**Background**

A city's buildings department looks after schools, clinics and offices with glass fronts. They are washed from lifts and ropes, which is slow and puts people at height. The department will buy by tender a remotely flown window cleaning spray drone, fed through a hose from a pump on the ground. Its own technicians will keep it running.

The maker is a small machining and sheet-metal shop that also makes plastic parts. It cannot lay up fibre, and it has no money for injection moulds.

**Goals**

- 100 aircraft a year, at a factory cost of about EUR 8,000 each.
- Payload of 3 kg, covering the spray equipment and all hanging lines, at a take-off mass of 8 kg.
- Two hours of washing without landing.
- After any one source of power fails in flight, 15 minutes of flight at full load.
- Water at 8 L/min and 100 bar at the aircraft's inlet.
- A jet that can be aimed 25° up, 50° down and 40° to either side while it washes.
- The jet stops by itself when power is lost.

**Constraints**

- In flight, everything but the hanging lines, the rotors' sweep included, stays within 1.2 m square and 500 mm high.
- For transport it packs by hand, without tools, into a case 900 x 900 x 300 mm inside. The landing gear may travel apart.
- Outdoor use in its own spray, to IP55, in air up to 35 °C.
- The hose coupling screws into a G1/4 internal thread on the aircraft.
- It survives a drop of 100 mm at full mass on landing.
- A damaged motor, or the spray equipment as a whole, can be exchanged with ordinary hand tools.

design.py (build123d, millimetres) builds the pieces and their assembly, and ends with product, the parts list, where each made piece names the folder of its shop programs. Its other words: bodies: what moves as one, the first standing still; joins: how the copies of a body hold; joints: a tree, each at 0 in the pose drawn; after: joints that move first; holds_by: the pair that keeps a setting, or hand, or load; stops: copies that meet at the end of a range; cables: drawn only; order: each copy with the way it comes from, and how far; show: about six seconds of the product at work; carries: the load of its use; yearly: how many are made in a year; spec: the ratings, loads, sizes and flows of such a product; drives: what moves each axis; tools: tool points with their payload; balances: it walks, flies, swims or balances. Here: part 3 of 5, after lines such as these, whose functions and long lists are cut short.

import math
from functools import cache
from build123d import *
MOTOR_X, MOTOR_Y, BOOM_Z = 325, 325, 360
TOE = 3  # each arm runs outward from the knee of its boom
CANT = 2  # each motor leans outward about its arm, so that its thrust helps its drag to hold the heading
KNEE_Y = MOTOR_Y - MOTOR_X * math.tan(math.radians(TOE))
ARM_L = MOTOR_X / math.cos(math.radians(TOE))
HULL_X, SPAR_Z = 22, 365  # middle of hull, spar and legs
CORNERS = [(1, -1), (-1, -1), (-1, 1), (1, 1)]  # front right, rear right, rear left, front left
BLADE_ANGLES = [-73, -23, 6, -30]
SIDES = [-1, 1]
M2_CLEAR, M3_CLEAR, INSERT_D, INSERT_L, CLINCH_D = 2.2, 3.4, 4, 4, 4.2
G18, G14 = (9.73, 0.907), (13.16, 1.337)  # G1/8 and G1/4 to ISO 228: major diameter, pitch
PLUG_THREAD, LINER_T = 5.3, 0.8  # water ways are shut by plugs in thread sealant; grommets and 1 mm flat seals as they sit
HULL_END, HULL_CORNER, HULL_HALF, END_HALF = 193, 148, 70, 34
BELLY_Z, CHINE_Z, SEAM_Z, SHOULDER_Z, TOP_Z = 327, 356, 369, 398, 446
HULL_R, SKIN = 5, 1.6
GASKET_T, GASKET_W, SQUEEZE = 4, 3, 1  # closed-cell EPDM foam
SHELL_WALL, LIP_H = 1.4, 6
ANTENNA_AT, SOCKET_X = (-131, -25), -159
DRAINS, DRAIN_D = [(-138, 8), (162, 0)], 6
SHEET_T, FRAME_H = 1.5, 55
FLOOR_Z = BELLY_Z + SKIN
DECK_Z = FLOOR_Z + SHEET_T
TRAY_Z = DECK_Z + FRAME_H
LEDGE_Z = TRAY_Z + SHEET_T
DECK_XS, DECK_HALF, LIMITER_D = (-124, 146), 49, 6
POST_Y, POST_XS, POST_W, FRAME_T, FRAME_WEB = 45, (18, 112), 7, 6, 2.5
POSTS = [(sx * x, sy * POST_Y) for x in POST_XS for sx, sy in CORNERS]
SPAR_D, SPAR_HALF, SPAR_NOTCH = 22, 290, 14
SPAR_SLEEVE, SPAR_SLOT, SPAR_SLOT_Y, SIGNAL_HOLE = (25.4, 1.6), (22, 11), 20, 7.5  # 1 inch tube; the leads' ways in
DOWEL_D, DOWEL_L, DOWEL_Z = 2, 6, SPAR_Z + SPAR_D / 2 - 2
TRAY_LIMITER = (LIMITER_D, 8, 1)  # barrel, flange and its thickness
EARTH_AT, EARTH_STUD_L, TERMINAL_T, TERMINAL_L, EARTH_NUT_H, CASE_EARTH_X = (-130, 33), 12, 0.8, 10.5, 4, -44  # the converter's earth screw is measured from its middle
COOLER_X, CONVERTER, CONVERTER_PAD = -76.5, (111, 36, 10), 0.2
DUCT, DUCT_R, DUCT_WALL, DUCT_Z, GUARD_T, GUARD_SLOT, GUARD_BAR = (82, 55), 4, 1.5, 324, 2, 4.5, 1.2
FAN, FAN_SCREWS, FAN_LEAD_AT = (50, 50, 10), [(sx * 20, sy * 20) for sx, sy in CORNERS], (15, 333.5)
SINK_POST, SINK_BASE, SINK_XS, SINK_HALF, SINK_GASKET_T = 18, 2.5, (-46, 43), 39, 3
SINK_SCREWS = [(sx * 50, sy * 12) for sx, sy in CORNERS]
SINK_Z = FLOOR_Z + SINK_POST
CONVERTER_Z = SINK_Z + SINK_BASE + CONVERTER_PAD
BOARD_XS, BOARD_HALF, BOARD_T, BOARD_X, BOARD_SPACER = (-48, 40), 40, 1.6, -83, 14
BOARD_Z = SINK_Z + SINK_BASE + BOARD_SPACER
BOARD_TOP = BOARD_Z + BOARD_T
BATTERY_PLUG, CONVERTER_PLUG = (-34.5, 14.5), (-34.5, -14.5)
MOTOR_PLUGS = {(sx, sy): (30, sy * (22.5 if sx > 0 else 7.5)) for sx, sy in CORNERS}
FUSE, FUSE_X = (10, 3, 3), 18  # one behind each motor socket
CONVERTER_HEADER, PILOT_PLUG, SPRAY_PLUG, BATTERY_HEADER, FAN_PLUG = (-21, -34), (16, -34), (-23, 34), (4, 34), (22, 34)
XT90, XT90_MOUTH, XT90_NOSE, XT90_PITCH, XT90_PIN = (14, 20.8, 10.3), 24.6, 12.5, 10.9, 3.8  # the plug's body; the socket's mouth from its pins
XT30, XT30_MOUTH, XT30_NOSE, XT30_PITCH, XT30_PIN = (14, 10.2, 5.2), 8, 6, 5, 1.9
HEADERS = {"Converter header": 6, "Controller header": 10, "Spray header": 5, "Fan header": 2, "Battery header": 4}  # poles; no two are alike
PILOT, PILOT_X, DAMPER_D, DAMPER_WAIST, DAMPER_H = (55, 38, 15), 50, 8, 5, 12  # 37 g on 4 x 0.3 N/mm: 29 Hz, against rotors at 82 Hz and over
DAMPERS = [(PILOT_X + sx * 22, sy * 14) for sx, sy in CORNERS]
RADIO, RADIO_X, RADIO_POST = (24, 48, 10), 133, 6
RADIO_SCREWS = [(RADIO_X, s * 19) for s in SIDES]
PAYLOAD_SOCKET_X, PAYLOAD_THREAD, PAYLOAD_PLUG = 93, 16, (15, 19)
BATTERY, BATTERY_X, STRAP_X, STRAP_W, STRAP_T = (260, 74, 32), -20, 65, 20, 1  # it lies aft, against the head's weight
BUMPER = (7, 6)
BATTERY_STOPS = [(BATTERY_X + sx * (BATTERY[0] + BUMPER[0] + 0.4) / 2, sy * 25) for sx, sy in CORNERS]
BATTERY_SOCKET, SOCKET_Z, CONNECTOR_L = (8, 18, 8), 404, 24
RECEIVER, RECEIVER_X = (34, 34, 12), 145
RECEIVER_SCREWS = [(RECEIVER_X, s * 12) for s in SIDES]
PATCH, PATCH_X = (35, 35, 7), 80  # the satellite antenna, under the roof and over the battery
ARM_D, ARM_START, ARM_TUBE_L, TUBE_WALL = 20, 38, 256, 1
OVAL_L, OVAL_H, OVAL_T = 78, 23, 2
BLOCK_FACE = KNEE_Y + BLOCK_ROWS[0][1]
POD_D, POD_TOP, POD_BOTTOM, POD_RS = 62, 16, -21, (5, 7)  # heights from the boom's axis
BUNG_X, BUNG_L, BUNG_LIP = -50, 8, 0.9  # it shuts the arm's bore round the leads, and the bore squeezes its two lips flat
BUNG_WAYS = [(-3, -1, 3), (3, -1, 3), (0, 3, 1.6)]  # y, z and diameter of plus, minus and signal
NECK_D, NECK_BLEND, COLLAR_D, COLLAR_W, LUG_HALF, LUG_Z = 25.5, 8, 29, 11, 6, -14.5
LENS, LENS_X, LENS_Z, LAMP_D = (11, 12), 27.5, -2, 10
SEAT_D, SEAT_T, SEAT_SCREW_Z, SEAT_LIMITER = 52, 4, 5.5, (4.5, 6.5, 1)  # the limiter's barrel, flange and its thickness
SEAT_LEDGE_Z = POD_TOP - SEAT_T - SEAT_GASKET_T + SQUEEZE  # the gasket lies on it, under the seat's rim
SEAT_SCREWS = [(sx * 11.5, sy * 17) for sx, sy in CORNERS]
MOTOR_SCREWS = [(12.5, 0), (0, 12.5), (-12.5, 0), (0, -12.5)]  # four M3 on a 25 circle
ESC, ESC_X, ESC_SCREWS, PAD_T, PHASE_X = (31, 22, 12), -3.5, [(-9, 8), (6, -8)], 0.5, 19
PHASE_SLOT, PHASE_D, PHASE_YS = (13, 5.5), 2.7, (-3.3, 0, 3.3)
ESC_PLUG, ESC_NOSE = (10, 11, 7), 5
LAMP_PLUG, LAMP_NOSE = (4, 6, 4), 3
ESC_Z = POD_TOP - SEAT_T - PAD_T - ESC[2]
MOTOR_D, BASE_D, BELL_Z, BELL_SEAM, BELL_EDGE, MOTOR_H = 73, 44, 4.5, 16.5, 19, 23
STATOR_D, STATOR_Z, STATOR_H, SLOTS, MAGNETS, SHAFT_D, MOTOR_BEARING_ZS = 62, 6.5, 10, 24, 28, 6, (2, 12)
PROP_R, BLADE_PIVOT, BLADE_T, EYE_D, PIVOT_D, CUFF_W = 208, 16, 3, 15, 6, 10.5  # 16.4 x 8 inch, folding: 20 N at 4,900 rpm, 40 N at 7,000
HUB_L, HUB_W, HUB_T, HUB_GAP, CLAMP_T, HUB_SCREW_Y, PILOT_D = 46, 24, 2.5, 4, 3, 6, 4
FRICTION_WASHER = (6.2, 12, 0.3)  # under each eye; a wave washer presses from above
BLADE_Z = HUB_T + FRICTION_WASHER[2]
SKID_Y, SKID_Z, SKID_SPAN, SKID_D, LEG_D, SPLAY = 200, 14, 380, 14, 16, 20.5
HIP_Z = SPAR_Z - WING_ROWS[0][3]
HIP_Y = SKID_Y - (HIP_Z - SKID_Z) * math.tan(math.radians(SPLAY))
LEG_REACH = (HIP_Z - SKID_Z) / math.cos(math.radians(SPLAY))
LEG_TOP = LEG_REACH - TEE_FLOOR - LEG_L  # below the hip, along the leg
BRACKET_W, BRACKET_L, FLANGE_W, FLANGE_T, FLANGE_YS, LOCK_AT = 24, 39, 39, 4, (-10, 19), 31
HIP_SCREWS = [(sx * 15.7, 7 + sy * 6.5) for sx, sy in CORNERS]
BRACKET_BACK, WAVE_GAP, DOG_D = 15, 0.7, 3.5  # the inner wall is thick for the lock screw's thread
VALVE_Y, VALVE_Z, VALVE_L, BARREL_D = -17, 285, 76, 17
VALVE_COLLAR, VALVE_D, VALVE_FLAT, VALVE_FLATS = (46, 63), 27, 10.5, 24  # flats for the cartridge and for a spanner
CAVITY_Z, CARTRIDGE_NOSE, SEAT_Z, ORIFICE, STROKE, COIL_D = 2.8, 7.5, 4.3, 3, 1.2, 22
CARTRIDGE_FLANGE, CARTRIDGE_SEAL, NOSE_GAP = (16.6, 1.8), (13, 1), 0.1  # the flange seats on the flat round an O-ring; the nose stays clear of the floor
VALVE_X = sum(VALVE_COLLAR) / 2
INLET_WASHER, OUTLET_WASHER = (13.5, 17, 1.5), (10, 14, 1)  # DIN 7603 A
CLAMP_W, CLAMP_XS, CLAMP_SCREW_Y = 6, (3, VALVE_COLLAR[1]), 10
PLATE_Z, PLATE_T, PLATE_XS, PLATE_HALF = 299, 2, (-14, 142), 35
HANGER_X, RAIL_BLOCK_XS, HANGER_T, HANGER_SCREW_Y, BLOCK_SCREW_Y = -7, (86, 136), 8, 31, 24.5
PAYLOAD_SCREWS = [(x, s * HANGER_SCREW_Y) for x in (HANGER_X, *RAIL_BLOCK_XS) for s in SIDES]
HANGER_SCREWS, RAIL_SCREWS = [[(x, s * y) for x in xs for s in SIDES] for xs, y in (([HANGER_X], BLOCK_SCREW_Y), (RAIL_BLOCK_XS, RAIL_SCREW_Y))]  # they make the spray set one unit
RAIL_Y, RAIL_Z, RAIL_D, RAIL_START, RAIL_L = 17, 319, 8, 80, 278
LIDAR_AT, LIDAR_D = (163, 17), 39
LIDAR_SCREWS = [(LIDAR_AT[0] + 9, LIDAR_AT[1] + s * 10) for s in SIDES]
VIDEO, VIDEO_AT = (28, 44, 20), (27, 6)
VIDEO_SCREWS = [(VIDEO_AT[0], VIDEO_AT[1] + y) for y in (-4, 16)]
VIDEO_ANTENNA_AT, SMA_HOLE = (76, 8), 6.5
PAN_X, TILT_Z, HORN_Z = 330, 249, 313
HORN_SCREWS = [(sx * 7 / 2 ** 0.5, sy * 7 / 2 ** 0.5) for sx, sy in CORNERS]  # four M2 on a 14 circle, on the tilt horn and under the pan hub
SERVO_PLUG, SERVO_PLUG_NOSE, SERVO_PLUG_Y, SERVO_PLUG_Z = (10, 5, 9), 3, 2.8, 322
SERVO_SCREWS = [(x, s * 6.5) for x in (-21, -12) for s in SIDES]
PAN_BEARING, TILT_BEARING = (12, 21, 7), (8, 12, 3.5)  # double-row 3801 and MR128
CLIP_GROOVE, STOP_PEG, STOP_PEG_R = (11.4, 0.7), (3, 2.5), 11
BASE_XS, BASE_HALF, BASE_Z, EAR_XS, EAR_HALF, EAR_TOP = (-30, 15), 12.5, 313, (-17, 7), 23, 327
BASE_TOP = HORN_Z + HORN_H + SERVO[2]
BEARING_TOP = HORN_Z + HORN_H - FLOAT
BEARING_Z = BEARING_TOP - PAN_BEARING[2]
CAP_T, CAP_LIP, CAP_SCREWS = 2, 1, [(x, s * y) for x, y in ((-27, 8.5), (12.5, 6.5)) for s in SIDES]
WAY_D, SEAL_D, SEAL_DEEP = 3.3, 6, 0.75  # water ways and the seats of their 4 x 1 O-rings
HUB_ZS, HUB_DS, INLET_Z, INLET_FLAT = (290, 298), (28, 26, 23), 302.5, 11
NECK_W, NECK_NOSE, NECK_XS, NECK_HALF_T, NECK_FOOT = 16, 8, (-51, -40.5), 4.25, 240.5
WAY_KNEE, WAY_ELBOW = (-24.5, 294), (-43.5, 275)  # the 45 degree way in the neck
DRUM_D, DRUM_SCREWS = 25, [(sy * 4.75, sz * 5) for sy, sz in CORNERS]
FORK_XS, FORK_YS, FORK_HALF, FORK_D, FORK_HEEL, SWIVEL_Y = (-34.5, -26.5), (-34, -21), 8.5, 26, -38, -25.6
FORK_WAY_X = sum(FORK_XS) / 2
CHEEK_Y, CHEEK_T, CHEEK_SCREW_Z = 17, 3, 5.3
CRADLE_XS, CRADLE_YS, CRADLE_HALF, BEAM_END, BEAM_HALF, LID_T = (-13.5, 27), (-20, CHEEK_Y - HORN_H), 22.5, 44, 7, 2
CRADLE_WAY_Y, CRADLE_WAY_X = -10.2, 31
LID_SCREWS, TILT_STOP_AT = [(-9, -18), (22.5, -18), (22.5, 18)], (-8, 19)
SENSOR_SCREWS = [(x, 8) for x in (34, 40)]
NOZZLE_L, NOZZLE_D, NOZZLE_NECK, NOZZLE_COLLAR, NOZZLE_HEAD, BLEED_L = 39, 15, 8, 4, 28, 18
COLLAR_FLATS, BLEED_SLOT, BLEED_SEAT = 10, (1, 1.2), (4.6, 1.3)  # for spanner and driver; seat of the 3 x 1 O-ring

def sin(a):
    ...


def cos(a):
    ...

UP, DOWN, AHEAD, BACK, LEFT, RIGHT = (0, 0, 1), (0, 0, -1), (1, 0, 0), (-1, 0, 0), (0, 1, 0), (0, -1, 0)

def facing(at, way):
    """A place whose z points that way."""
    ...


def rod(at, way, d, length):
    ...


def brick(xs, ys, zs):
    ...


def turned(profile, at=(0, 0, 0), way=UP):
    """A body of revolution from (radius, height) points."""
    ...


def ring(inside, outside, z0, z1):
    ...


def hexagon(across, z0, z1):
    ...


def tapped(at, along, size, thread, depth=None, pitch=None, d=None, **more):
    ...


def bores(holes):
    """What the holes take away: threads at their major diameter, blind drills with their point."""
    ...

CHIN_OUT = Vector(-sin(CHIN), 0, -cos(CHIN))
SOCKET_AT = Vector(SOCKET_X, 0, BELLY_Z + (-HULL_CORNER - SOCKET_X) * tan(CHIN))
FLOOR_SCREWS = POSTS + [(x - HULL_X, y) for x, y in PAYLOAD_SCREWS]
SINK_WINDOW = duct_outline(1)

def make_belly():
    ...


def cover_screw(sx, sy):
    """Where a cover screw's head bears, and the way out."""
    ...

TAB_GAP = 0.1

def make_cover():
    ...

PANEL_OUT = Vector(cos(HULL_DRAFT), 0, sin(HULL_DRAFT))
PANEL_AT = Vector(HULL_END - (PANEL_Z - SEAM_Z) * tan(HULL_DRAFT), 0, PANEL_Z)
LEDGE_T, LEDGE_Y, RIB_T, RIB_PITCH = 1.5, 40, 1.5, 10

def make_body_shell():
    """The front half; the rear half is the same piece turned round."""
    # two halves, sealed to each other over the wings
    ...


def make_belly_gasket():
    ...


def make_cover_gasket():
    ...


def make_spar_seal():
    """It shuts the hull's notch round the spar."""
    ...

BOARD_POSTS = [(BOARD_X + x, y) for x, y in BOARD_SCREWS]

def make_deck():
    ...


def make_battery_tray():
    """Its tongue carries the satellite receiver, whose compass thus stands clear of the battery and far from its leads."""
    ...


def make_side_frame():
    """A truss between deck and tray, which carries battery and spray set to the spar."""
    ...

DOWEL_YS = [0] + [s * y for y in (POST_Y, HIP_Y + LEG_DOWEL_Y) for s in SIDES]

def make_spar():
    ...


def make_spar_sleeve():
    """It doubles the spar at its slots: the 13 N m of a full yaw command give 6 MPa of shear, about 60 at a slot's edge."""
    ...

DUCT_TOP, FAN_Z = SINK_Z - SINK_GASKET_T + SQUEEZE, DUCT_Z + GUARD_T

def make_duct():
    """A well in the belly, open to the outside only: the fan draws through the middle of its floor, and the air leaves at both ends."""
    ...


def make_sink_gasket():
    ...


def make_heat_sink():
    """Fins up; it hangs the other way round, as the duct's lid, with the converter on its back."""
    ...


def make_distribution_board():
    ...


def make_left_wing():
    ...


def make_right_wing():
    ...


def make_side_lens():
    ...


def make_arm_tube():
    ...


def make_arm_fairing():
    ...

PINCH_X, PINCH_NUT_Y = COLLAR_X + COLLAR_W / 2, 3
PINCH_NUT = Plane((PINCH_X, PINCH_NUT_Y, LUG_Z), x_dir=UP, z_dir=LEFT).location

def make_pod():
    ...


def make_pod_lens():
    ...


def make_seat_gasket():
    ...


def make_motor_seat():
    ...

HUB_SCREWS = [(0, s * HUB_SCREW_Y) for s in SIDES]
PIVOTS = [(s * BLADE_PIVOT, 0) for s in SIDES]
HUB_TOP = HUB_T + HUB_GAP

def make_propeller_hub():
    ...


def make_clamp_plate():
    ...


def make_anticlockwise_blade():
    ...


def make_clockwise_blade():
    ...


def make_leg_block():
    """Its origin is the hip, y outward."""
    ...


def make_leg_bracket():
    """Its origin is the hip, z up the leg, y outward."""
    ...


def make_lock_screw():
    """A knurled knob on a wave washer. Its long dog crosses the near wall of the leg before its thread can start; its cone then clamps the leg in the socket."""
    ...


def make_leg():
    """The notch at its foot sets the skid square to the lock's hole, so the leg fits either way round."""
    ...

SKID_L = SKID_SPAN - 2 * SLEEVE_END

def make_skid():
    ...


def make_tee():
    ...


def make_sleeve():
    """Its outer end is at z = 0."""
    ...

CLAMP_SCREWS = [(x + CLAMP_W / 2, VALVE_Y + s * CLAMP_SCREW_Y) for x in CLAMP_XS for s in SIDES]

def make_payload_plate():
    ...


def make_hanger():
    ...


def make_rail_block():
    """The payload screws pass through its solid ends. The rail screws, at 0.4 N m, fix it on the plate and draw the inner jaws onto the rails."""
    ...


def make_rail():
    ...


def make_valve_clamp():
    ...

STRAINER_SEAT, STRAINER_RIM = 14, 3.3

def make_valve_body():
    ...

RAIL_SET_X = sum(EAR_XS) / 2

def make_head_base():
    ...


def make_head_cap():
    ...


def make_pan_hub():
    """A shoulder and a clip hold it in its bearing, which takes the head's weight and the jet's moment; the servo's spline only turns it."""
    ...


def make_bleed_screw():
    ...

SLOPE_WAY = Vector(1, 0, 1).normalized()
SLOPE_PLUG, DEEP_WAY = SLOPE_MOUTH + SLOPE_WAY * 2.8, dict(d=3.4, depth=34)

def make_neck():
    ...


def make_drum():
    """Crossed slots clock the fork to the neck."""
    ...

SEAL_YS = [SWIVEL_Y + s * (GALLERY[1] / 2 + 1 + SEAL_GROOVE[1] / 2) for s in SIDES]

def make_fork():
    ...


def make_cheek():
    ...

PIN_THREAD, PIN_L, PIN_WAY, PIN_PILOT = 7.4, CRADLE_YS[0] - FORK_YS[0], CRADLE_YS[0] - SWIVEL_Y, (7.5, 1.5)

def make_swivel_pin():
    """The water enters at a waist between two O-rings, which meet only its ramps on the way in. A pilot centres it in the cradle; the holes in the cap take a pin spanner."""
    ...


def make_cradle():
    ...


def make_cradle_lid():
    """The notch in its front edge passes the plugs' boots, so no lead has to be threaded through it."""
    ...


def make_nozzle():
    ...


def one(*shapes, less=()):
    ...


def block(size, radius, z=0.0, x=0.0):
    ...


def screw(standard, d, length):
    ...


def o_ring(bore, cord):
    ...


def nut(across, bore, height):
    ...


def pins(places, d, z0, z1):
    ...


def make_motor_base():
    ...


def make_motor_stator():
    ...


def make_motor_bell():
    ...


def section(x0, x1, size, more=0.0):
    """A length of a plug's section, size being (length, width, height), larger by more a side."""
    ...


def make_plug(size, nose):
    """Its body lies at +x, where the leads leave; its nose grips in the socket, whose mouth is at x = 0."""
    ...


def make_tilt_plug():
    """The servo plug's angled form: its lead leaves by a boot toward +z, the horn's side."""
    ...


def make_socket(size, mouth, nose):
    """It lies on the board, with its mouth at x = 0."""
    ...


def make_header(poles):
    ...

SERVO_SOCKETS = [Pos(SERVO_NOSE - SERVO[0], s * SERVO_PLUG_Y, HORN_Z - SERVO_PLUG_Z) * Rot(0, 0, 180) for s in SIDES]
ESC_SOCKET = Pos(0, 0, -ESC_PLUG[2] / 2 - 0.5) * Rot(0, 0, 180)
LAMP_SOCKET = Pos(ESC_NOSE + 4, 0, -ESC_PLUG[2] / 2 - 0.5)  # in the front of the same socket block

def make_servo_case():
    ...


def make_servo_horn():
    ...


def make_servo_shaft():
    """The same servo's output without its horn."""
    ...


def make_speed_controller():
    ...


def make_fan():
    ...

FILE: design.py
def make_damper():
    r, cap = DAMPER_D / 2, 3
    profile = [(0, 0), (r, 0), (r, cap), (DAMPER_WAIST / 2, cap + 2), (DAMPER_WAIST / 2, DAMPER_H - cap - 2), (r, DAMPER_H - cap), (r, DAMPER_H), (0, DAMPER_H)]
    return one(turned(profile), less=[*pins(MIDDLE, 3, 0, 4), *pins(MIDDLE, 3, DAMPER_H - 4, DAMPER_H)])


# in the cartridge z is from the valve's flat
NOSE_Z, SEAT_TOP, CARTRIDGE_THREAD, CORE_TOP, NOSE_GROOVE = CAVITY_Z - VALVE_FLAT + NOSE_GAP, SEAT_Z - VALVE_FLAT, 5, 12, 6.6


def make_solenoid():
    """The O-ring in its flange seals it to the outside, and the one in its nose parts inlet from outlet; the water enters by four ports and leaves over its own raised seat."""
    coil, sill, roof = COIL_D / 2, SEAT_TOP - 0.3, NOSE_Z - NOSE_GAP + SEAL_DEEP
    groove, flange, flange_t = CARTRIDGE_SEAL[0] / 2 + CARTRIDGE_SEAL[1], CARTRIDGE_FLANGE[0] / 2, CARTRIDGE_FLANGE[1]
    nose = [(ORIFICE / 2, NOSE_Z), (2, NOSE_Z), (2, roof), (NOSE_GROOVE / 2, roof), (NOSE_GROOVE / 2, NOSE_Z), (CARTRIDGE_NOSE / 2, NOSE_Z), (CARTRIDGE_NOSE / 2, -CARTRIDGE_THREAD)]
    outside = [(6, -CARTRIDGE_THREAD), (6, SEAL_DEEP), (groove, SEAL_DEEP), (groove, 0), (flange, 0), (flange, flange_t), (6, flange_t), (6, 6.5), (coil, 6.5), (coil, 26), (coil - 1, 27), (4, 27), (4, 29), (0, 29)]
    inside = [(0, CORE_TOP), (4.05, CORE_TOP), (4.05, -3.5), (2.9, -3.5), (2.9, sill), (2, sill), (1.8, SEAT_TOP), (ORIFICE / 2, SEAT_TOP)]
    ports = [Rot(0, 0, a) * brick((2.3, 5), (-1.4, 1.4), (sill, -CARTRIDGE_THREAD)) for a in range(0, 360, 90)]
    return one(turned([*nose, *outside, *inside]), hexagon(14, flange_t, 6.5), less=[*ports, *pins(MIDDLE, 8.1, 0, 7)])


def make_plunger():
    top = CORE_TOP - SEAT_TOP - STROKE
    return one(turned([(0, 0), (2.1, 0), (2.1, 3), (4, 3), (4, top), (0, top)]))


def make_flight_controller():
    ears = [(x - PILOT_X, y) for x, y in DAMPERS]
    return one(block(PILOT, 4), less=[*pins(ears, M3_CLEAR, 0, 2), *[brick(sorted((x - 4.5 * math.copysign(1, x), 2 * x)), sorted((y - 4.5 * math.copysign(1, y), 2 * y)), (2, PILOT[2])) for x, y in ears]])


def make_lidar():
    """It hangs from z = 0: flange, turning optics between three posts, base."""
    posts = [(17.8 * cos(a), 17.8 * sin(a)) for a in (-35, 55, 145)]
    cap = turned([(0, -24), (LIDAR_D / 2 - 2, -24), (LIDAR_D / 2, -22), (LIDAR_D / 2, -12), (0, -12)])
    return one(rod((0, 0, 0), DOWN, LIDAR_D - 4, 4), ring(LIDAR_D - 6, LIDAR_D, -1.5, 0), rod((0, 0, 0), DOWN, 9, 12), *pins(posts, 1.4, -12, 0), cap, less=pins([(x - LIDAR_AT[0], y - LIDAR_AT[1]) for x, y in LIDAR_SCREWS], 3, -4, 0))


def make_antenna():
    whip = turned([(0, 0), (8.3, 0), (6.3, 30), (6, 46), (10.5, 46), (10.5, 48.5), (7, 52), (0, 53.5)], (0, 0, -1.5), (-sin(7), 0, -cos(7)))
    return one(turned([(0, -8), (9, -8), (10.5, -6), (10.5, 0), (3.175, 0), (3.175, 7), (0, 7)]), whip)


def make_aiming_camera():
    """In the cradle's frame, as is the range sensor."""
    x, y, z = CRADLE_XS[1] + 4.5, SENSOR_SCREWS[0][1], BEAM_HALF
    return one(brick((x, x + 9.5), (-14, y - 3), (z, z + 15)), brick((x, BEAM_END), (y - 3, y + 3), (z, z + 2)), less=pins(SENSOR_SCREWS, M2_CLEAR, z, z + 2))


def make_camera_lens():
    return one(turned([(0, 0), (6, 0), (6, 10), (5.2, 11), (4.2, 11), (4, 10.2), (0, 10.6)], (CRADLE_XS[1] + 14, -4.5, BEAM_HALF + 7.5), AHEAD))


def make_range_sensor():
    x, y, z = CRADLE_XS[1] + 4.5, SENSOR_SCREWS[0][1], -BEAM_HALF
    case = brick((x - 3.5, BEAM_END + 1), (-16, y - 3), (-CRADLE_HALF, z)).cut(brick((0, x), (-20, 20), (z - 3, z)))
    case = case.fillet(9, [case.edges().filter_by(Axis.Y).group_by(Axis.Z)[0].sort_by(Axis.X)[-1]])
    return one(case, brick((x, BEAM_END), (y - 3, y + 3), (z - 2, z)), less=[*pins(SENSOR_SCREWS, M2_CLEAR, z - 2, z), *[rod((BEAM_END + 1, v, z - 3.5), BACK, 5, 0.8) for v in (-10, -1)]])


def make_battery():
    return one(block(BATTERY, 2), less=[Pos(-BATTERY_X, 0, -LEDGE_Z) * BATTERY_END * section(0, BATTERY_SOCKET[0], BATTERY_SOCKET)])


def make_bumper():
    """Its barb lies under the tray."""
    r, height, shank = BUMPER[0] / 2, BUMPER[1], CLINCH_D / 2 + 0.1
    return one(turned([(0, -3.5), (1.6, -3.5), (shank + 0.4, -SHEET_T), (shank, -SHEET_T), (shank, 0), (r, 0), (r, height - 1.5), (r - 1.5, height), (0, height)]))


def make_battery_plug():
    """Its nose grips in the battery's end at x = 0; the leads leave below."""
    return one(section(-CONNECTOR_L, 0, BATTERY_SOCKET, 2), section(0, BATTERY_SOCKET[0], BATTERY_SOCKET, 0.03))


PAYLOAD_FLANGE, PAYLOAD_BEHIND, PAYLOAD_NOSE = 2, 12, (10, 6)


def make_payload_socket():
    """Its flange lies under z = 0."""
    return one(*pins(MIDDLE, PAYLOAD_THREAD + 4, -PAYLOAD_FLANGE, 0), *pins(MIDDLE, PAYLOAD_THREAD, 0, 8), *pins(MIDDLE, PAYLOAD_THREAD - 3, 8, PAYLOAD_BEHIND),
               less=[rod((0, 0, -PAYLOAD_FLANGE), UP, *PAYLOAD_NOSE)])


def make_payload_plug():
    return one(rod((0, 0, 0), DOWN, *PAYLOAD_PLUG), rod((0, 0, 0), UP, *PAYLOAD_NOSE))


def make_strap():
    with BuildPart() as strap:
        with BuildSketch(Plane.YZ) as loop:
            RectangleRounded(BATTERY[1] + 2 * STRAP_T, BATTERY[2] + SHEET_T + 2 * STRAP_T, 1)
            Rectangle(BATTERY[1], BATTERY[2] + SHEET_T, mode=Mode.SUBTRACT)
        extrude(loop.sketch, STRAP_W / 2, both=True)
    return strap.part


def grommet(length, width, depth):
    """It lines a slot or a hole from z = 0 to depth; its lip lies below."""
    def outline(more):
        return SlotOverall(length + more, width + more) if length > width else Circle((width + more) / 2)
    return one(extrude(outline(0.2), depth), extrude(outline(2), -LINER_T), less=[extrude(outline(-2 * LINER_T), depth, both=True)])


def make_lead_sealant():
    """It fills the seat's grommet round the three phase leads."""
    return one(Pos(0, 0, -LINER_T) * extrude(SlotOverall(*[v - 2 * LINER_T for v in PHASE_SLOT]), SEAT_T - 0.2 + LINER_T), less=pins([(y, 0) for y in PHASE_YS], PHASE_D, -LINER_T, SEAT_T))


def make_arm_bung():
    """Along x. It is slit to each of its holes, so it goes onto leads that have their plug; drawn shut."""
    r = ARM_D / 2 - TUBE_WALL
    lips = [p for x in (1, BUNG_L / 2 + 0.5) for p in ((r - 0.2, x), (r + BUNG_LIP, x + 2), (r + BUNG_LIP, x + 2.4), (r - 0.2, x + 2.8))]
    return one(turned([(0, 0), (r - 0.8, 0), *lips, (r - 0.2, BUNG_L), (0, BUNG_L)], way=AHEAD), less=[rod((0, y, z), AHEAD, d, BUNG_L) for y, z, d in BUNG_WAYS])


def make_earth_terminal():
    return one(ring(3.2, 7, 0, TERMINAL_T), brick((-6, -3), (-1.6, 1.6), (0, TERMINAL_T)), rod((5 - TERMINAL_L, 0, 1.7), BACK, 3.4, 5))


CASE_EARTH = Plane((CASE_EARTH_X, CONVERTER[1] / 2, CONVERTER[2] / 2), x_dir=AHEAD, z_dir=LEFT).location
CASE_EARTH_HOLE = tapped(CASE_EARTH.position, RIGHT, 3, 7, 7, flat=True)


def make_converter():
    """Its case has a tapped earth point on a bare spot of its left flank."""
    return one(block(CONVERTER, 2), less=[*pins(SINK_SCREWS, 3, 0, 7), *bores([CASE_EARTH_HOLE])])


def limiter(barrel, flange, flange_t, length):
    """A flanged compression limiter for M3; the screw's head bears at z = 0."""
    return one(ring(3.2, barrel, 0, length), ring(3.2, flange, 0, flange_t))


def spar_liner(length, width):
    """It lines an opening in the spar and its sleeve, at +z."""
    band = rod((-length, 0, 0), AHEAD, SPAR_SLEEVE[0] + 1.5, 2 * length).cut(rod((-length, 0, 0), AHEAD, SPAR_D - 2 * TUBE_WALL - 1.5, 2 * length))
    return one(grommet(length, width, SPAR_D) & band)


def make_strainer():
    slots = [Rot(0, 0, a) * brick((-4, 4), (-0.5, 0.5), (6, 24)) for a in (0, 60, 120)]
    return one(turned([(2.8, 0), (5.8, 0), (5.8, STRAINER_RIM), (3.2, STRAINER_RIM), (3.2, 26), (0, 26), (0, 25.5), (2.8, 25.5)]), less=slots)


def hose_end(thread, length, bore, outside, across, stem=0):
    """A crimped hose end: its thread runs to -z, its ferrule (radius, height) to +z; its hexagon stands on a stem."""
    body = turned([(bore / 2, -length), (thread / 2, -length), (thread / 2, 0), *outside, (bore / 2, outside[-1][1])])
    return one(body, hexagon(across, stem, stem + 4), less=[rod((0, 0, stem), UP, bore, 4)])


def panel_part(front, behind):
    """Something on an M12 x 1 thread through a wall at z = 0."""
    return one(turned([(0, -behind), (5, -behind), (5, -8), (6, -8), (6, 0), *front]))


INLET_L, OUTLET_L, HEAD_END_L, PLUG_L = 21.5, 21, 36, 38
HEAD_END_THREAD, HEAD_END_STEM = 5, 20  # the hexagon stands clear of base and neck, where a spanner reaches it
INLET_X, OUTLET_X = -INLET_WASHER[2] - INLET_L, VALVE_L + OUTLET_WASHER[2] + OUTLET_L  # where the hoses begin


# ================================================================ places
HULL = Pos(HULL_X, 0, 0)
FLIP = Rot(180, 0, 0)
SPAR = Plane((HULL_X, 0, SPAR_Z), x_dir=LEFT, z_dir=AHEAD).location

ARMS = [Location((sx * MOTOR_X, sy * MOTOR_Y, BOOM_Z), (0, 0, sy * TOE if sx > 0 else 180 - sy * TOE)) for sx, sy in CORNERS]
PODS = [arm * Rot(-sx * sy * CANT, 0, 0) for arm, (sx, sy) in zip(ARMS, CORNERS)]
MOTORS = [pod * Pos(0, 0, POD_TOP) for pod in PODS]
PHASE_WAYS = [motor * Pos(PHASE_X, 0, -SEAT_T) * Rot(0, 0, 90) for motor in MOTORS]
ROTORS = [motor * Rot(0, 0, a - arm.orientation.Z) for motor, arm, a in zip(MOTORS, ARMS, BLADE_ANGLES)]
HUBS = [rotor * Pos(0, 0, MOTOR_H) for rotor in ROTORS]
EYES = [hub * Rot(0, 0, a) * Pos(BLADE_PIVOT, 0, BLADE_Z) for hub in HUBS for a in (0, 180)]
HIPS = [Location((HULL_X, s * HIP_Y, HIP_Z), (0, 0, 90 - 90 * s)) for s in SIDES]
LEGS = [hip * Rot(SPLAY, 0, 0) for hip in HIPS]
FEET = [leg * Pos(0, 0, -LEG_REACH) for leg in LEGS]
ENDS = [HULL, HULL * Rot(0, 0, 180)]
VALVE = Pos(0, VALVE_Y, VALVE_Z)
PAN, TILT = Pos(PAN_X, 0, 0), Pos(PAN_X, 0, TILT_Z)
PAN_SERVO = PAN * Pos(0, 0, HORN_Z) * FLIP
TILT_SERVO = TILT * Plane((0, CHEEK_Y, 0), x_dir=BACK, z_dir=LEFT).location
PIN = TILT * facing((0, CRADLE_YS[0], 0), RIGHT)
SOCKET = HULL * facing(SOCKET_AT + CHIN_OUT * LINER_T, CHIN_OUT)
PANELS = [end * facing(PANEL_AT + PANEL_OUT * LINER_T, PANEL_OUT) for end in ENDS]
BATTERY_END = Pos(BATTERY_X - BATTERY[0] / 2, BATTERY_PLUG[1], SOCKET_Z)
COOLER, BOARD = HULL * Pos(COOLER_X, 0, 0), HULL * Pos(BOARD_X, 0, BOARD_TOP)
POWER_MOUTHS = [BOARD * Pos(x - XT90_MOUTH, y, XT90[2] / 2) * Rot(0, 0, 180) for x, y in (BATTERY_PLUG, CONVERTER_PLUG)]
MOTOR_MOUTHS = [BOARD * Pos(x + XT30_MOUTH, y, XT30[2] / 2) for x, y in MOTOR_PLUGS.values()]
PAYLOAD_SOCKET = HULL * Pos(PAYLOAD_SOCKET_X, 0, BELLY_Z - LINER_T)
VIDEO_ANTENNA = Pos(*VIDEO_ANTENNA_AT, PLATE_Z)
LOCKS = [leg * facing((0, -BRACKET_BACK, -LOCK_AT), RIGHT) for leg in LEGS]
BLEED = PAN * facing((INLET_FLAT, 0, INLET_Z), AHEAD)
EARTH = HULL * Pos(*EARTH_AT, DECK_Z)
EARTH_POINTS = [EARTH, EARTH * Pos(0, 0, TERMINAL_T + EARTH_NUT_H), COOLER * Pos(0, 0, CONVERTER_Z) * CASE_EARTH]  # the tether's core; both ends of the converter's strap
COVER_SCREWS = [HULL * facing(*cover_screw(*c)) for c in CORNERS]
PLUG_SINK = 0.2
NECK_PLUGS = [PAN * facing((NECK_NOSE - PLUG_SINK, 0, WAY_KNEE[1]), AHEAD), PAN * facing((WAY_ELBOW[0], 0, NECK_FOOT + PLUG_SINK), DOWN), PAN * facing(SLOPE_PLUG, -SLOPE_WAY)]
FORK_PLUGS = [TILT * facing((FORK_WAY_X, FORK_YS[0] + PLUG_SINK, 0), RIGHT), TILT * facing((FORK_HEEL + PLUG_SINK, SWIVEL_Y, 0), BACK)]
CRADLE_PLUGS = [TILT * facing((CRADLE_WAY_X, CRADLE_YS[0] + PLUG_SINK, 0), RIGHT)]
TIP_X = PAN_X + BEAM_END + NOZZLE_L + 3


def at(frames, points, z, way=UP):
    """Places at (x, y) points and height z in each frame, their own z that way."""
    return [frame * facing((x, y, z), way) for frame in (frames if isinstance(frames, list) else [frames]) for x, y in points]


def copies(places, piece):
    return [place * piece for place in places]


MIDDLE = [(0, 0)]

if __name__ == "__main__":
    plug, cap_screw = screw("ISO4026", 4, 4), screw("ISO10642", 2, 6)
    button_6, button_8, button_10 = (screw("ISO7380", 3, length) for length in (6, 8, 10))
    clinch = [(1.5, -0.9), (2.1, -0.9), (2.1, 0), (3.15, 0)]
    assembly = Compound(children=[
        HULL * make_belly(),  # Belly-1
        *copies(at(HULL, FLOOR_SCREWS, BELLY_Z), one(ring(3.2, LIMITER_D, 0, SKIN))),  # Floor limiter
        *copies(at(HULL, DRAINS, BELLY_Z), one(turned([(0, -3), (2, -3), (4.5, -1), (4.5, 0), (DRAIN_D / 2 + 0.1, 0), (DRAIN_D / 2 + 0.1, SKIN), (3.8, SKIN), (3.6, SKIN + 0.4), (2, SKIN + 0.4), (2, -1), (0, -2.4)]))),  # Drain valve
        *copies([end * Pos(0, 0, SEAM_Z - SQUEEZE) for end in ENDS], make_belly_gasket()),  # Belly gasket
        *copies(ENDS, make_body_shell()),  # Body shell
        HULL * Pos(0, 0, SHOULDER_Z) * make_cover_gasket(),  # Cover gasket-1
        HULL * make_cover(),  # Cover-1
        *copies([place * Pos(0, 0, -SKIN - TAB_GAP) for place in COVER_SCREWS], one(ring(3, INSERT_D, -INSERT_L, 0))),  # Cover insert
        *copies(COVER_SCREWS, one(ring(3, 6.5, 0, 0.5))),  # Sealing washer
        *copies([place * Pos(0, 0, 0.5) for place in COVER_SCREWS], button_6),  # Cover screw
        HULL * Pos(0, 0, FLOOR_Z) * make_deck(),  # Deck-1
        *copies(at(Pos(), PAYLOAD_SCREWS, DECK_Z), one(turned([*clinch, (3.15, 2), (2.4, 2.5), (2.4, 6.5), (0, 6.5), (0, 5.5), (1.5, 5.5)]))),  # Blind nut
        *copies(at(HULL, BOARD_POSTS, FLOOR_Z), one(ring(3, CLINCH_D, 0, SINK_POST))),  # Board standoff
        *copies(at(HULL, RADIO_SCREWS, FLOOR_Z), one(ring(3, CLINCH_D, 0, RADIO_POST))),  # Radio standoff
        *copies(at(HULL, DAMPERS, FLOOR_Z), one(rod((0, 0, 0), UP, 3, 5))),  # Stud
        EARTH * Pos(0, 0, -SHEET_T) * one(rod((0, 0, 0), UP, 3, EARTH_STUD_L)),  # Earth stud-1
        *copies(EARTH_POINTS, make_earth_terminal()),  # Earth terminal
        *copies([place * Pos(0, 0, TERMINAL_T) for place in EARTH_POINTS[:2]], one(nut(5.5, 3, 2.4), ring(3, 5.2, 2.4, EARTH_NUT_H))),  # Earth nut
        EARTH_POINTS[2] * Pos(0, 0, TERMINAL_T) * button_6,  # Earth screw-1
        SPAR * make_spar(),  # Spar-1
        SPAR * make_spar_sleeve(),  # Spar sleeve-1
        *copies([SPAR * FLIP * Pos(s * SPAR_SLOT_Y, 0, 0) for s in SIDES], spar_liner(*SPAR_SLOT)),  # Edge trim
        SPAR * spar_liner(SIGNAL_HOLE, SIGNAL_HOLE),  # Spar grommet-1
        *copies([HULL * Pos(0, s * POST_Y, SPAR_Z) for s in SIDES], make_side_frame()),  # Side frame
        *copies(at(HULL, [(0, y) for y in DOWEL_YS], DOWEL_Z), one(rod((0, 0, 0), UP, DOWEL_D, DOWEL_L))),  # Dowel
        *copies([Plane((HULL_X, s * (HULL_HALF + 0.5), SPAR_Z), x_dir=AHEAD, z_dir=(0, -s, 0)).location for s in SIDES], make_spar_seal()),  # Spar seal
        *copies(at(HULL, POSTS, BELLY_Z, DOWN), one(ring(3.6, 7.5, 0, 1))),  # Floor seal
        *copies(at(HULL, POSTS, BELLY_Z - 1, DOWN), button_10),  # Floor screw
        HULL * Pos(0, 0, TRAY_Z) * make_battery_tray(),  # Battery tray-1
        *copies(at(HULL, POSTS, LEDGE_Z + LEDGE_T + TRAY_LIMITER[2], DOWN), limiter(*TRAY_LIMITER, LEDGE_T + TRAY_LIMITER[2])),  # Tray limiter
        *copies(at(HULL, POSTS, LEDGE_Z + LEDGE_T + TRAY_LIMITER[2]), button_10),  # Tray screw
        *copies(at(HULL, BATTERY_STOPS, LEDGE_Z), make_bumper()),  # Battery stop
        HULL * Pos(BATTERY_X, 0, LEDGE_Z) * make_battery(),  # Battery-1
        HULL * BATTERY_END * make_battery_plug(),  # Battery plug-1
        *copies([HULL * Pos(BATTERY_X + s * STRAP_X, 0, (TRAY_Z + LEDGE_Z + BATTERY[2]) / 2) for s in SIDES], make_strap()),  # Strap
        COOLER * make_duct(),  # Duct-1
        COOLER * Pos(0, 0, BELLY_Z) * one(block((*SINK_WINDOW[:2], SKIN), SINK_WINDOW[2]), less=[block((*DUCT, SKIN), DUCT_R)]),  # Sink sealant-1
        COOLER * Pos(0, 0, FAN_Z) * make_fan(),  # Fan-1
        *copies(at(COOLER, FAN_SCREWS, DUCT_Z, DOWN), screw("ISO10642", 3, 8)),  # Fan screw
        COOLER * Pos(0, 0, DUCT_TOP) * make_sink_gasket(),  # Sink gasket-1
        COOLER * Pos(0, 0, SINK_Z + SINK_BASE) * FLIP * make_heat_sink(),  # Heat sink-1
        COOLER * Pos(0, 0, SINK_Z + SINK_BASE) * one(block((*CONVERTER[:2], CONVERTER_PAD), 2), less=pins(SINK_SCREWS, M3_CLEAR, 0, CONVERTER_PAD)),  # Converter pad-1
        COOLER * Pos(0, 0, CONVERTER_Z) * make_converter(),  # Converter-1
        *copies(at(COOLER, SINK_SCREWS, SINK_Z, DOWN), button_8),  # Sink screw
        *copies(at(HULL, BOARD_POSTS, SINK_Z + SINK_BASE), one(hexagon(5.5, 0, BOARD_SPACER), *pins(MIDDLE, 3, -8, 0), less=pins(MIDDLE, 3, BOARD_SPACER - 7, BOARD_SPACER))),  # Board spacer
        HULL * Pos(BOARD_X, 0, BOARD_Z) * make_distribution_board(),  # Distribution board-1
        *copies(at(HULL, BOARD_POSTS, BOARD_TOP), button_6),  # Board screw
        *copies(POWER_MOUTHS, make_socket(XT90, XT90_MOUTH, XT90_NOSE)),  # Power socket
        *copies(POWER_MOUTHS, make_plug(XT90, XT90_NOSE)),  # Power plug
        *copies(MOTOR_MOUTHS, make_socket(XT30, XT30_MOUTH, XT30_NOSE)),  # Motor socket
        *copies(MOTOR_MOUTHS, make_plug(XT30, XT30_NOSE)),  # Motor plug
        *copies([BOARD * Pos(FUSE_X, y, 0) for x, y in MOTOR_PLUGS.values()], one(block(FUSE, 0.3))),  # Motor fuse
        BOARD * Pos(*CONVERTER_HEADER) * make_header(HEADERS["Converter header"]),  # Converter header-1
        BOARD * Pos(*PILOT_PLUG) * make_header(HEADERS["Controller header"]),  # Controller header-1
        BOARD * Pos(*SPRAY_PLUG) * make_header(HEADERS["Spray header"]),  # Spray header-1
        BOARD * Pos(*FAN_PLUG) * make_header(HEADERS["Fan header"]),  # Fan header-1
        BOARD * Pos(*BATTERY_HEADER) * make_header(HEADERS["Battery header"]),  # Battery header-1
        *copies(at(HULL, DAMPERS, DECK_Z), make_damper()),  # Damper
        HULL * Pos(PILOT_X, 0, DECK_Z + DAMPER_H) * make_flight_controller(),  # Flight controller-1
        *copies(at(HULL, DAMPERS, DECK_Z + DAMPER_H + 2), screw("ISO7380", 3, 5)),  # Controller screw
        HULL * Pos(RADIO_X, 0, FLOOR_Z + RADIO_POST) * one(block(RADIO, 2), less=pins([(0, y) for x, y in RADIO_SCREWS], M3_CLEAR, 0, RADIO[2])),  # Radio-1
        *copies(at(HULL, RADIO_SCREWS, FLOOR_Z + RADIO_POST + RADIO[2]), screw("ISO4762", 3, 14)),  # Radio screw
        HULL * Pos(RECEIVER_X, 0, LEDGE_Z) * one(block(RECEIVER, 5), less=pins([(0, y) for x, y in RECEIVER_SCREWS], M3_CLEAR, 0, RECEIVER[2])),  # Satellite receiver-1
        *copies(at(HULL, RECEIVER_SCREWS, TRAY_Z, DOWN), one(turned([*clinch, (3.15, 1.5), (1.5, 1.5)]))),  # Clinch nut
        *copies(at(HULL, RECEIVER_SCREWS, LEDGE_Z + RECEIVER[2]), screw("ISO4762", 3, 16)),  # Receiver screw
        HULL * Pos(PATCH_X, 0, TOP_Z - SKIN - PATCH[2]) * one(block(PATCH, 3)),  # Satellite antenna-1
        PAYLOAD_SOCKET * one(ring(PAYLOAD_THREAD, PAYLOAD_THREAD + 4, 0, LINER_T)),  # Payload seal-1
        PAYLOAD_SOCKET * make_payload_socket(),  # Payload socket-1
        PAYLOAD_SOCKET * Pos(0, 0, LINER_T + SKIN) * nut(19, PAYLOAD_THREAD, 2.8),  # Payload nut-1
        PAYLOAD_SOCKET * Pos(0, 0, -PAYLOAD_FLANGE) * make_payload_plug(),  # Payload plug-1
        HULL * Pos(*ANTENNA_AT, BELLY_Z) * one(ring(6.35, 12, -LINER_T, 0)),  # Antenna seal-1
        HULL * Pos(*ANTENNA_AT, BELLY_Z - LINER_T) * make_antenna(),  # Antenna-1
        *copies([HULL * Pos(*ANTENNA_AT, FLOOR_Z), VIDEO_ANTENNA * Pos(0, 0, PLATE_T)], nut(8, 6.35, 2.5)),  # Antenna nut
        *copies([*PANELS, SOCKET], one(ring(12, 15, -LINER_T, 0))),  # Panel seal
        SOCKET * panel_part([(7.5, 0), (7.5, 2), (6, 2), (6, 5), (4, 5), (4, 0), (0, 0)], 11),  # Tether socket-1
        SOCKET * one(turned([(0, 0), (4, 0), (4, 5), (5.5, 5), (5.5, 15), (4.6, 15.5), (4.6, 17), (5.2, 17.5), (5.2, 27), (4.4, 28), (4.4, 33), (3, PLUG_L), (0, PLUG_L)])),  # Tether plug-1
        PANELS[0] * panel_part([(7.5, 0), (7.5, 3), (6.5, 4), (4.5, 4), (0, 5)], 14),  # Pilot camera-1
        PANELS[1] * panel_part([(7.5, 0), (7.5, 2), (5.5, 2), (5.5, 4), (0, 4.5)], 14),  # Stop button-1
        *copies([place * Pos(0, 0, -LINER_T - wall - 2.5) for place, wall in zip([*PANELS, SOCKET], (SHELL_WALL, SHELL_WALL, SKIN))], nut(14, 12, 2.5)),  # Panel nut

        Pos(0, -KNEE_Y, BOOM_Z) * make_right_wing(),  # Right wing-1
        Pos(0, KNEE_Y, BOOM_Z) * make_left_wing(),  # Left wing-1
        *copies([Plane((0, s * (BLOCK_FACE - OVAL_T), BOOM_Z), x_dir=AHEAD, z_dir=(0, s, 0)).location for s in SIDES], make_side_lens()),  # Side lens
        *copies([pod * Pos(ARM_START - ARM_L, 0, 0) for pod in PODS], make_arm_tube()),  # Arm tube
        *copies(ARMS, make_arm_fairing()),  # Arm fairing
        *copies(PODS, make_pod()),  # Pod
        *copies([pod * Pos(BUNG_X, 0, 0) for pod in PODS], make_arm_bung()),  # Arm bung
        *copies([pod * PINCH_NUT for pod in PODS], nut(5.5, 3, 2.4)),  # Pinch nut
        *copies([pod * facing((PINCH_X, -LUG_HALF, LUG_Z), RIGHT) for pod in PODS], screw("ISO4762", 3, 12)),  # Pinch screw
        *copies(PODS, make_pod_lens()),  # Pod lens
        *copies([pod * facing((LENS_X - 0.3, 0, LENS_Z), BACK) for pod in PODS], one(rod((0, 0, 0), UP, LAMP_D, 2.7))),  # Lamp
        *copies([motor * Pos(0, 0, -SEAT_T) for motor in MOTORS], make_motor_seat()),  # Motor seat
        *copies([pod * Pos(0, 0, SEAT_LEDGE_Z) for pod in PODS], make_seat_gasket()),  # Seat gasket
        *copies(PHASE_WAYS, grommet(*PHASE_SLOT, SEAT_T - 0.2)),  # Seat grommet
        *copies(PHASE_WAYS, make_lead_sealant()),  # Lead sealant
        *copies(at(PODS, SEAT_SCREWS, SEAT_SCREW_Z), limiter(*SEAT_LIMITER, POD_TOP - SEAT_T - SEAT_SCREW_Z)),  # Seat limiter
        *copies(at(PODS, SEAT_SCREWS, SEAT_SCREW_Z, DOWN), screw("ISO4762", 3, 10)),  # Seat screw
        *copies(at(MOTORS, MOTOR_SCREWS, -SEAT_T, DOWN), screw("ISO10642", 3, 8)),  # Motor screw
        *copies([pod * Pos(0, 0, ESC_Z + ESC[2]) for pod in PODS], one(block((*ESC[:2], PAD_T), 2, 0, ESC_X), less=pins(ESC_SCREWS, 3, 0, PAD_T))),  # Thermal pad
        *copies([pod * Pos(0, 0, ESC_Z) for pod in PODS], make_speed_controller()),  # Speed controller
        *copies([pod * Pos(0, 0, ESC_Z) * ESC_SOCKET for pod in PODS], make_plug(ESC_PLUG, ESC_NOSE)),  # Pod plug
        *copies([pod * Pos(0, 0, ESC_Z) * LAMP_SOCKET for pod in PODS], make_plug(LAMP_PLUG, LAMP_NOSE)),  # Lamp plug
        *copies(at(PODS, ESC_SCREWS, ESC_Z, DOWN), screw("ISO4762", 2, 16)),  # Speed controller screw
        *copies(MOTORS, make_motor_base()),  # Motor base
        *copies(MOTORS, make_motor_stator()),  # Motor stator
        *copies([motor * Pos(0, 0, z) for motor in MOTORS for z in MOTOR_BEARING_ZS], one(ring(8.3, 13, 0, 5))),  # Motor bearing outer
        *copies([rotor * Pos(0, 0, z) for rotor in ROTORS for z in MOTOR_BEARING_ZS], one(ring(SHAFT_D, 8.2, 0, 5))),  # Motor bearing inner
        *copies(ROTORS, one(ring(5, 8, 1.35, 2), less=[brick((0, 5), (-1.5, 1.5), (0, 3))])),  # Motor clip
        *copies(ROTORS, make_motor_bell()),  # Motor bell
        *copies(HUBS, make_propeller_hub()),  # Propeller hub
        *copies(EYES, one(ring(*FRICTION_WASHER[:2], -FRICTION_WASHER[2], 0))),  # Friction washer
        *copies(EYES[0:2] + EYES[4:6], make_anticlockwise_blade()),  # Anticlockwise blade
        *copies(EYES[2:4] + EYES[6:8], make_clockwise_blade()),  # Clockwise blade
        *copies([eye * Pos(0, 0, BLADE_T) for eye in EYES], one(ring(6.4, 12, 0, 0.5))),  # Blade spring
        *copies([hub * Pos(0, 0, HUB_TOP) for hub in HUBS], make_clamp_plate()),  # Clamp plate
        *copies(at(HUBS, HUB_SCREWS, HUB_TOP + CLAMP_T), screw("ISO10642", 3, 14)),  # Hub screw
        *copies(at(HUBS, PIVOTS, HUB_TOP + CLAMP_T), screw("ISO10642", 3, 8)),  # Pivot screw

        *copies(HIPS, make_leg_block()),  # Leg block
        *copies(LEGS, make_leg_bracket()),  # Leg bracket
        *copies(at(HIPS, HIP_SCREWS, -FLANGE_T, DOWN), screw("ISO4762", 3, 10)),  # Hip screw
        *copies([leg * Plane((0, 0, -LEG_TOP), x_dir=DOWN, z_dir=RIGHT).location for leg in LEGS], make_leg()),  # Leg
        *copies(LOCKS, one(ring(5.3, 10, 0, 0.5))),  # Wave washer
        *copies([place * Pos(0, 0, WAVE_GAP) for place in LOCKS], make_lock_screw()),  # Lock screw
        *copies(FEET, make_tee()),  # Tee
        *copies([foot * Pos(-SKID_L / 2, 0, 0) for foot in FEET], make_skid()),  # Skid
        *copies([Plane((HULL_X + sx * SKID_SPAN / 2, sy * SKID_Y, SKID_Z), x_dir=LEFT, z_dir=(-sx, 0, 0)).location for sy in SIDES for sx in SIDES], make_sleeve()),  # Sleeve

        Pos(0, 0, PLATE_Z) * make_payload_plate(),  # Payload plate-1
        Pos(HANGER_X, 0, PLATE_Z + PLATE_T) * make_hanger(),  # Hanger-1
        *copies([Pos(x, 0, PLATE_Z + PLATE_T) for x in RAIL_BLOCK_XS], make_rail_block()),  # Rail block
        *copies(at(Pos(), PAYLOAD_SCREWS, PLATE_Z, DOWN), screw("ISO4762", 3, 35)),  # Payload screw
        *copies(at(Pos(), HANGER_SCREWS, PLATE_Z, DOWN), button_8),  # Hanger screw
        *copies(at(Pos(), RAIL_SCREWS, PLATE_Z, DOWN), screw("ISO4762", 3, 25)),  # Rail screw
        *copies([Pos(RAIL_START, s * RAIL_Y, RAIL_Z) for s in SIDES], make_rail()),  # Rail
        *copies([facing((RAIL_START + RAIL_L, s * RAIL_Y, RAIL_Z), AHEAD) for s in SIDES], one(turned([(0, -8), (2.8, -8), (3.25, -7), (3.25, 0), (4.4, 0), (4.4, 6), (3, 8), (0, 8)]))),  # Rail plug
        VALVE * make_valve_body(),  # Valve body-1
        *copies([VALVE * Pos(x + CLAMP_W / 2, 0, 0) for x in CLAMP_XS], make_valve_clamp()),  # Valve clamp
        *copies([VALVE * facing((x + CLAMP_W / 2, 0, -VALVE_D / 2), DOWN) for x in CLAMP_XS], screw("ISO4026", 3, 5)),  # Valve set screw
        *copies(at(Pos(), CLAMP_SCREWS, PLATE_Z + PLATE_T), button_6),  # Clamp screw
        VALVE * Pos(VALVE_X, 0, VALVE_FLAT) * make_solenoid(),  # Solenoid-1
        VALVE * Pos(VALVE_X, 0, VALVE_FLAT + SEAL_DEEP / 2) * o_ring(*CARTRIDGE_SEAL),  # Cartridge seal-1
        VALVE * Pos(VALVE_X, 0, SEAT_Z + STROKE) * make_plunger(),  # Plunger-1
        VALVE * facing((STRAINER_SEAT - STRAINER_RIM, 0, 0), AHEAD) * make_strainer(),  # Strainer-1
        VALVE * facing((0, 0, 0), BACK) * one(ring(*INLET_WASHER[:2], 0, INLET_WASHER[2])),  # Inlet washer-1
        VALVE * facing((-INLET_WASHER[2], 0, 0), BACK) * hose_end(G14[0], 12, 5.6, [(6, 0), (6, 4.5), (7.3, 4.5), (7.3, 10.5), (6.8, 11), (6.8, INLET_L)], 17),  # Inlet coupling-1
        VALVE * facing((VALVE_L, 0, 0), AHEAD) * one(ring(*OUTLET_WASHER[:2], 0, OUTLET_WASHER[2])),  # Outlet washer-1
        VALVE * facing((VALVE_L + OUTLET_WASHER[2], 0, 0), AHEAD) * hose_end(G18[0], 8, WAY_D, [(7, 0), (7, 6), (3.8, OUTLET_L)], 14),  # Outlet hose end-1
        Pos(*LIDAR_AT, PLATE_Z) * make_lidar(),  # Lidar-1
        *copies(at(Pos(), LIDAR_SCREWS, PLATE_Z + PLATE_T), button_6),  # Lidar screw
        Pos(*VIDEO_AT, PLATE_Z + PLATE_T) * one(block(VIDEO, 3), less=pins([(0, y - VIDEO_AT[1]) for x, y in VIDEO_SCREWS], 3, 0, 5)),  # Video transmitter-1
        *copies(at(Pos(), VIDEO_SCREWS, PLATE_Z, DOWN), button_6),  # Video screw
        VIDEO_ANTENNA * one(turned([(0, -26), (2.5, -26), (4, -24.5), (4, -3), (5, -3), (5, 0), (3.175, 0), (3.175, 7), (0, 7)])),  # Video antenna-1

        PAN * make_head_base(),  # Head base-1
        PAN * Pos(0, 0, BASE_TOP) * make_head_cap(),  # Head cap-1
        *copies(at(PAN, CAP_SCREWS + SERVO_SCREWS, BASE_TOP + CAP_T), cap_screw),  # Cap screw
        *copies(at(PAN, [(RAIL_SET_X, s * RAIL_Y) for s in SIDES], EAR_TOP), screw("ISO4026", 3, 4)),  # Rail set screw
        *copies([PAN_SERVO, TILT_SERVO], make_servo_case()),  # Servo case
        PAN_SERVO * make_servo_shaft(),  # Servo shaft-1
        TILT_SERVO * make_servo_horn(),  # Servo horn-1
        *copies([PAN_SERVO * place for place in SERVO_SOCKETS], make_plug(SERVO_PLUG, SERVO_PLUG_NOSE)),  # Servo plug
        *copies([TILT_SERVO * place for place in SERVO_SOCKETS], make_tilt_plug()),  # Tilt plug
        PAN * one(ring(16.1, PAN_BEARING[1], BEARING_Z, BEARING_TOP)),  # Pan bearing outer-1
        PAN * one(ring(PAN_BEARING[0], 16, BEARING_Z, BEARING_TOP)),  # Pan bearing inner-1
        PAN * make_pan_hub(),  # Pan hub-1
        PAN * Pos(0, 0, BEARING_TOP) * one(ring(CLIP_GROOVE[0], CLIP_GROOVE[0] + 2.4, 0, CLIP_GROOVE[1] - 0.1), less=[brick((0, 10), (-1, 1), (0, 1))]),  # Pan clip-1
        PAN * facing((-INLET_FLAT, 0, INLET_Z), BACK) * hose_end(6, HEAD_END_THREAD, WAY_D, [(3.5, 0), (3.5, HEAD_END_STEM), (3.7, HEAD_END_STEM), (3.7, HEAD_END_L)], 8, HEAD_END_STEM),  # Head hose end-1
        BLEED * make_bleed_screw(),  # Bleed screw-1

        BLEED * Pos(0, 0, -BLEED_SEAT[1] / 2) * o_ring(3, 1),  # Bleed seal-1
        PAN * make_neck(),  # Neck-1
        *copies(at(PAN, HORN_SCREWS, HUB_ZS[0], DOWN), screw("ISO4762", 2, 12)),  # Neck screw
        TILT * make_drum(),  # Drum-1
        *copies([TILT * facing((NECK_XS[0] + 2.2, y, z), BACK) for y, z in DRUM_SCREWS], screw("ISO4762", 2, 20)),  # Drum screw
        *copies([PAN * Pos(0, 0, HUB_ZS[1] + SEAL_DEEP / 2), TILT * facing((NECK_XS[1] + SEAL_DEEP / 2, 0, 0), AHEAD), TILT * facing((FORK_XS[0] - SEAL_DEEP / 2, 0, 0), AHEAD),
                 VALVE * Pos(VALVE_X, 0, CAVITY_Z + SEAL_DEEP / 2)], o_ring(4, 1)),  # Face seal
        TILT * make_fork(),  # Fork-1
        *copies(NECK_PLUGS + FORK_PLUGS + CRADLE_PLUGS, plug),  # Way plug
        TILT * Pos(0, CHEEK_Y, 0) * make_cheek(),  # Cheek-1
        *copies([TILT * facing((FORK_WAY_X, CHEEK_Y + CHEEK_T, s * CHEEK_SCREW_Z), LEFT) for s in SIDES], button_8),  # Cheek screw
        *copies([TILT * facing((x, CHEEK_Y + CHEEK_T, z), LEFT) for x, z in HORN_SCREWS], screw("ISO4762", 2, 6)),  # Tilt horn screw
        PIN * one(ring(9.6, TILT_BEARING[1], PIN_L - TILT_BEARING[2], PIN_L)),  # Tilt bearing outer-1
        PIN * one(ring(TILT_BEARING[0], 9.5, PIN_L - TILT_BEARING[2], PIN_L)),  # Tilt bearing inner-1
        PIN * make_swivel_pin(),  # Swivel pin-1
        *copies([TILT * facing((0, y, 0), LEFT) for y in SEAL_YS], o_ring(8, 1)),  # Swivel seal
        TILT * make_cradle(),  # Cradle-1
        TILT * facing((BEAM_END - PLUG_SINK, CRADLE_WAY_Y, 0), AHEAD) * screw("ISO4026", 5, 5),  # Cradle plug-1
        TILT * Pos(0, CRADLE_YS[1], 0) * make_cradle_lid(),  # Cradle lid-1
        *copies([TILT * facing((x, CRADLE_YS[1] + LID_T, z), LEFT) for x, z in LID_SCREWS + [(-x, z) for x, z in SERVO_SCREWS]], cap_screw),  # Lid screw
        TILT * facing((TILT_STOP_AT[0], CRADLE_YS[1] + LID_T, TILT_STOP_AT[1]), LEFT) * screw("ISO4762", 3, 8),  # Tilt stop-1
        TILT * facing((BEAM_END, 0, 0), AHEAD) * make_nozzle(),  # Nozzle-1
        TILT * facing((BEAM_END + NOZZLE_L, 0, 0), AHEAD) * one(turned([(2, -7), (G18[0] / 2, -7), (G18[0] / 2, 0), (4.5, 3), (0.6, 3), (0.6, 0.5), (2, -1)]), hexagon(11, 0, 2.5), less=[brick((-7, 7), (-0.8, 0.8), (1.6, 3)), *pins(MIDDLE, 1.2, 0, 3)]),  # Fan tip-1
        TILT * make_aiming_camera(),  # Aiming camera-1
        TILT * make_camera_lens(),  # Camera lens-1
        TILT * make_range_sensor(),  # Range sensor-1
        *copies(at(TILT, SENSOR_SCREWS, BEAM_HALF + 2) + at(TILT, SENSOR_SCREWS, -BEAM_HALF - 2, DOWN), screw("ISO4762", 2, 6)),  # Sensor screw
    ])


# ================================================================ the product
def names(piece, *numbers):
    """Copies 1 to n of a piece, or a to b."""
    return [f"{piece}-{k}" for k in range(numbers[0] if len(numbers) > 1 else 1, numbers[-1] + 1)]


def share(piece, k, count):
    """The k-th set of count copies."""
    return names(piece, (k - 1) * count + 1, k * count)


def spot(place, *point):
    return tuple((place * Pos(*point)).position)


def way(place, direction):
    return tuple((place * Pos(direction)).position - place.position)


def made(name, material, finish, **more):
    return name, dict(folder=name.lower().replace(" ", "_"), material=material, finish=finish, **more)


def bought(name, what, finish=None, grams=None, **more):
    return name, dict(bought=what, **{k: v for k, v in (("finish", finish), ("grams", grams)) if v}, **more)


def thread(male, d, pitch, z0, z1, places=MIDDLE):
    return [{"male": male, "d": d, "pitch": pitch, "from": [x, y, z0], "to": [x, y, z1]} for x, y in places]


def taps(holes):
    return [{"male": False, "d": h["tap"], "pitch": h["pitch"], "from": h["at"], "to": tuple(Vector(h["at"]) + Vector(h["along"]) * h["tap_depth"])} for h in holes if "tap" in h]


ALU, STRONG, SHEET, STAINLESS = "aluminium 6061-T6", "aluminium 7075-T6", "aluminium 5052-H32", "stainless steel 316"
BLUE, BLACK, GREY, BRIGHT = "#17324d paint", "#1c1e22 anodised", "#444a55 anodised", "aluminium"
MOTOR = "brushless outrunner motor 6210, 180 rpm/V, 48 V, 13 A continuous, 800 W peak"
BLADE = "{} carbon folding blade 16.4 x 8 inch with a steel-bushed eye, from a balanced pair rated for 8,000 rpm"
BUS_SERVO = "waterproof bus servo 34 x 20 x 23, 12 V, 288:1 steel gears, magnetic encoder, 2 N m"
SOLENOID = "pilot-operated solenoid valve cartridge M12 x 1 with its own seat, PEEK-tipped poppet, and grooves for a flange and a nose O-ring, normally shut, 12 V 12 W, 150 bar"
TETHER = "push-pull locking connector, 2 poles and earth, 600 V 8 A, IP68"
PAYLOAD_CONNECTOR = "keyed push-pull locking connector M16, 14 poles, 5 A, IP68"
CAMERA = "waterproof micro camera 12 V 1 W"
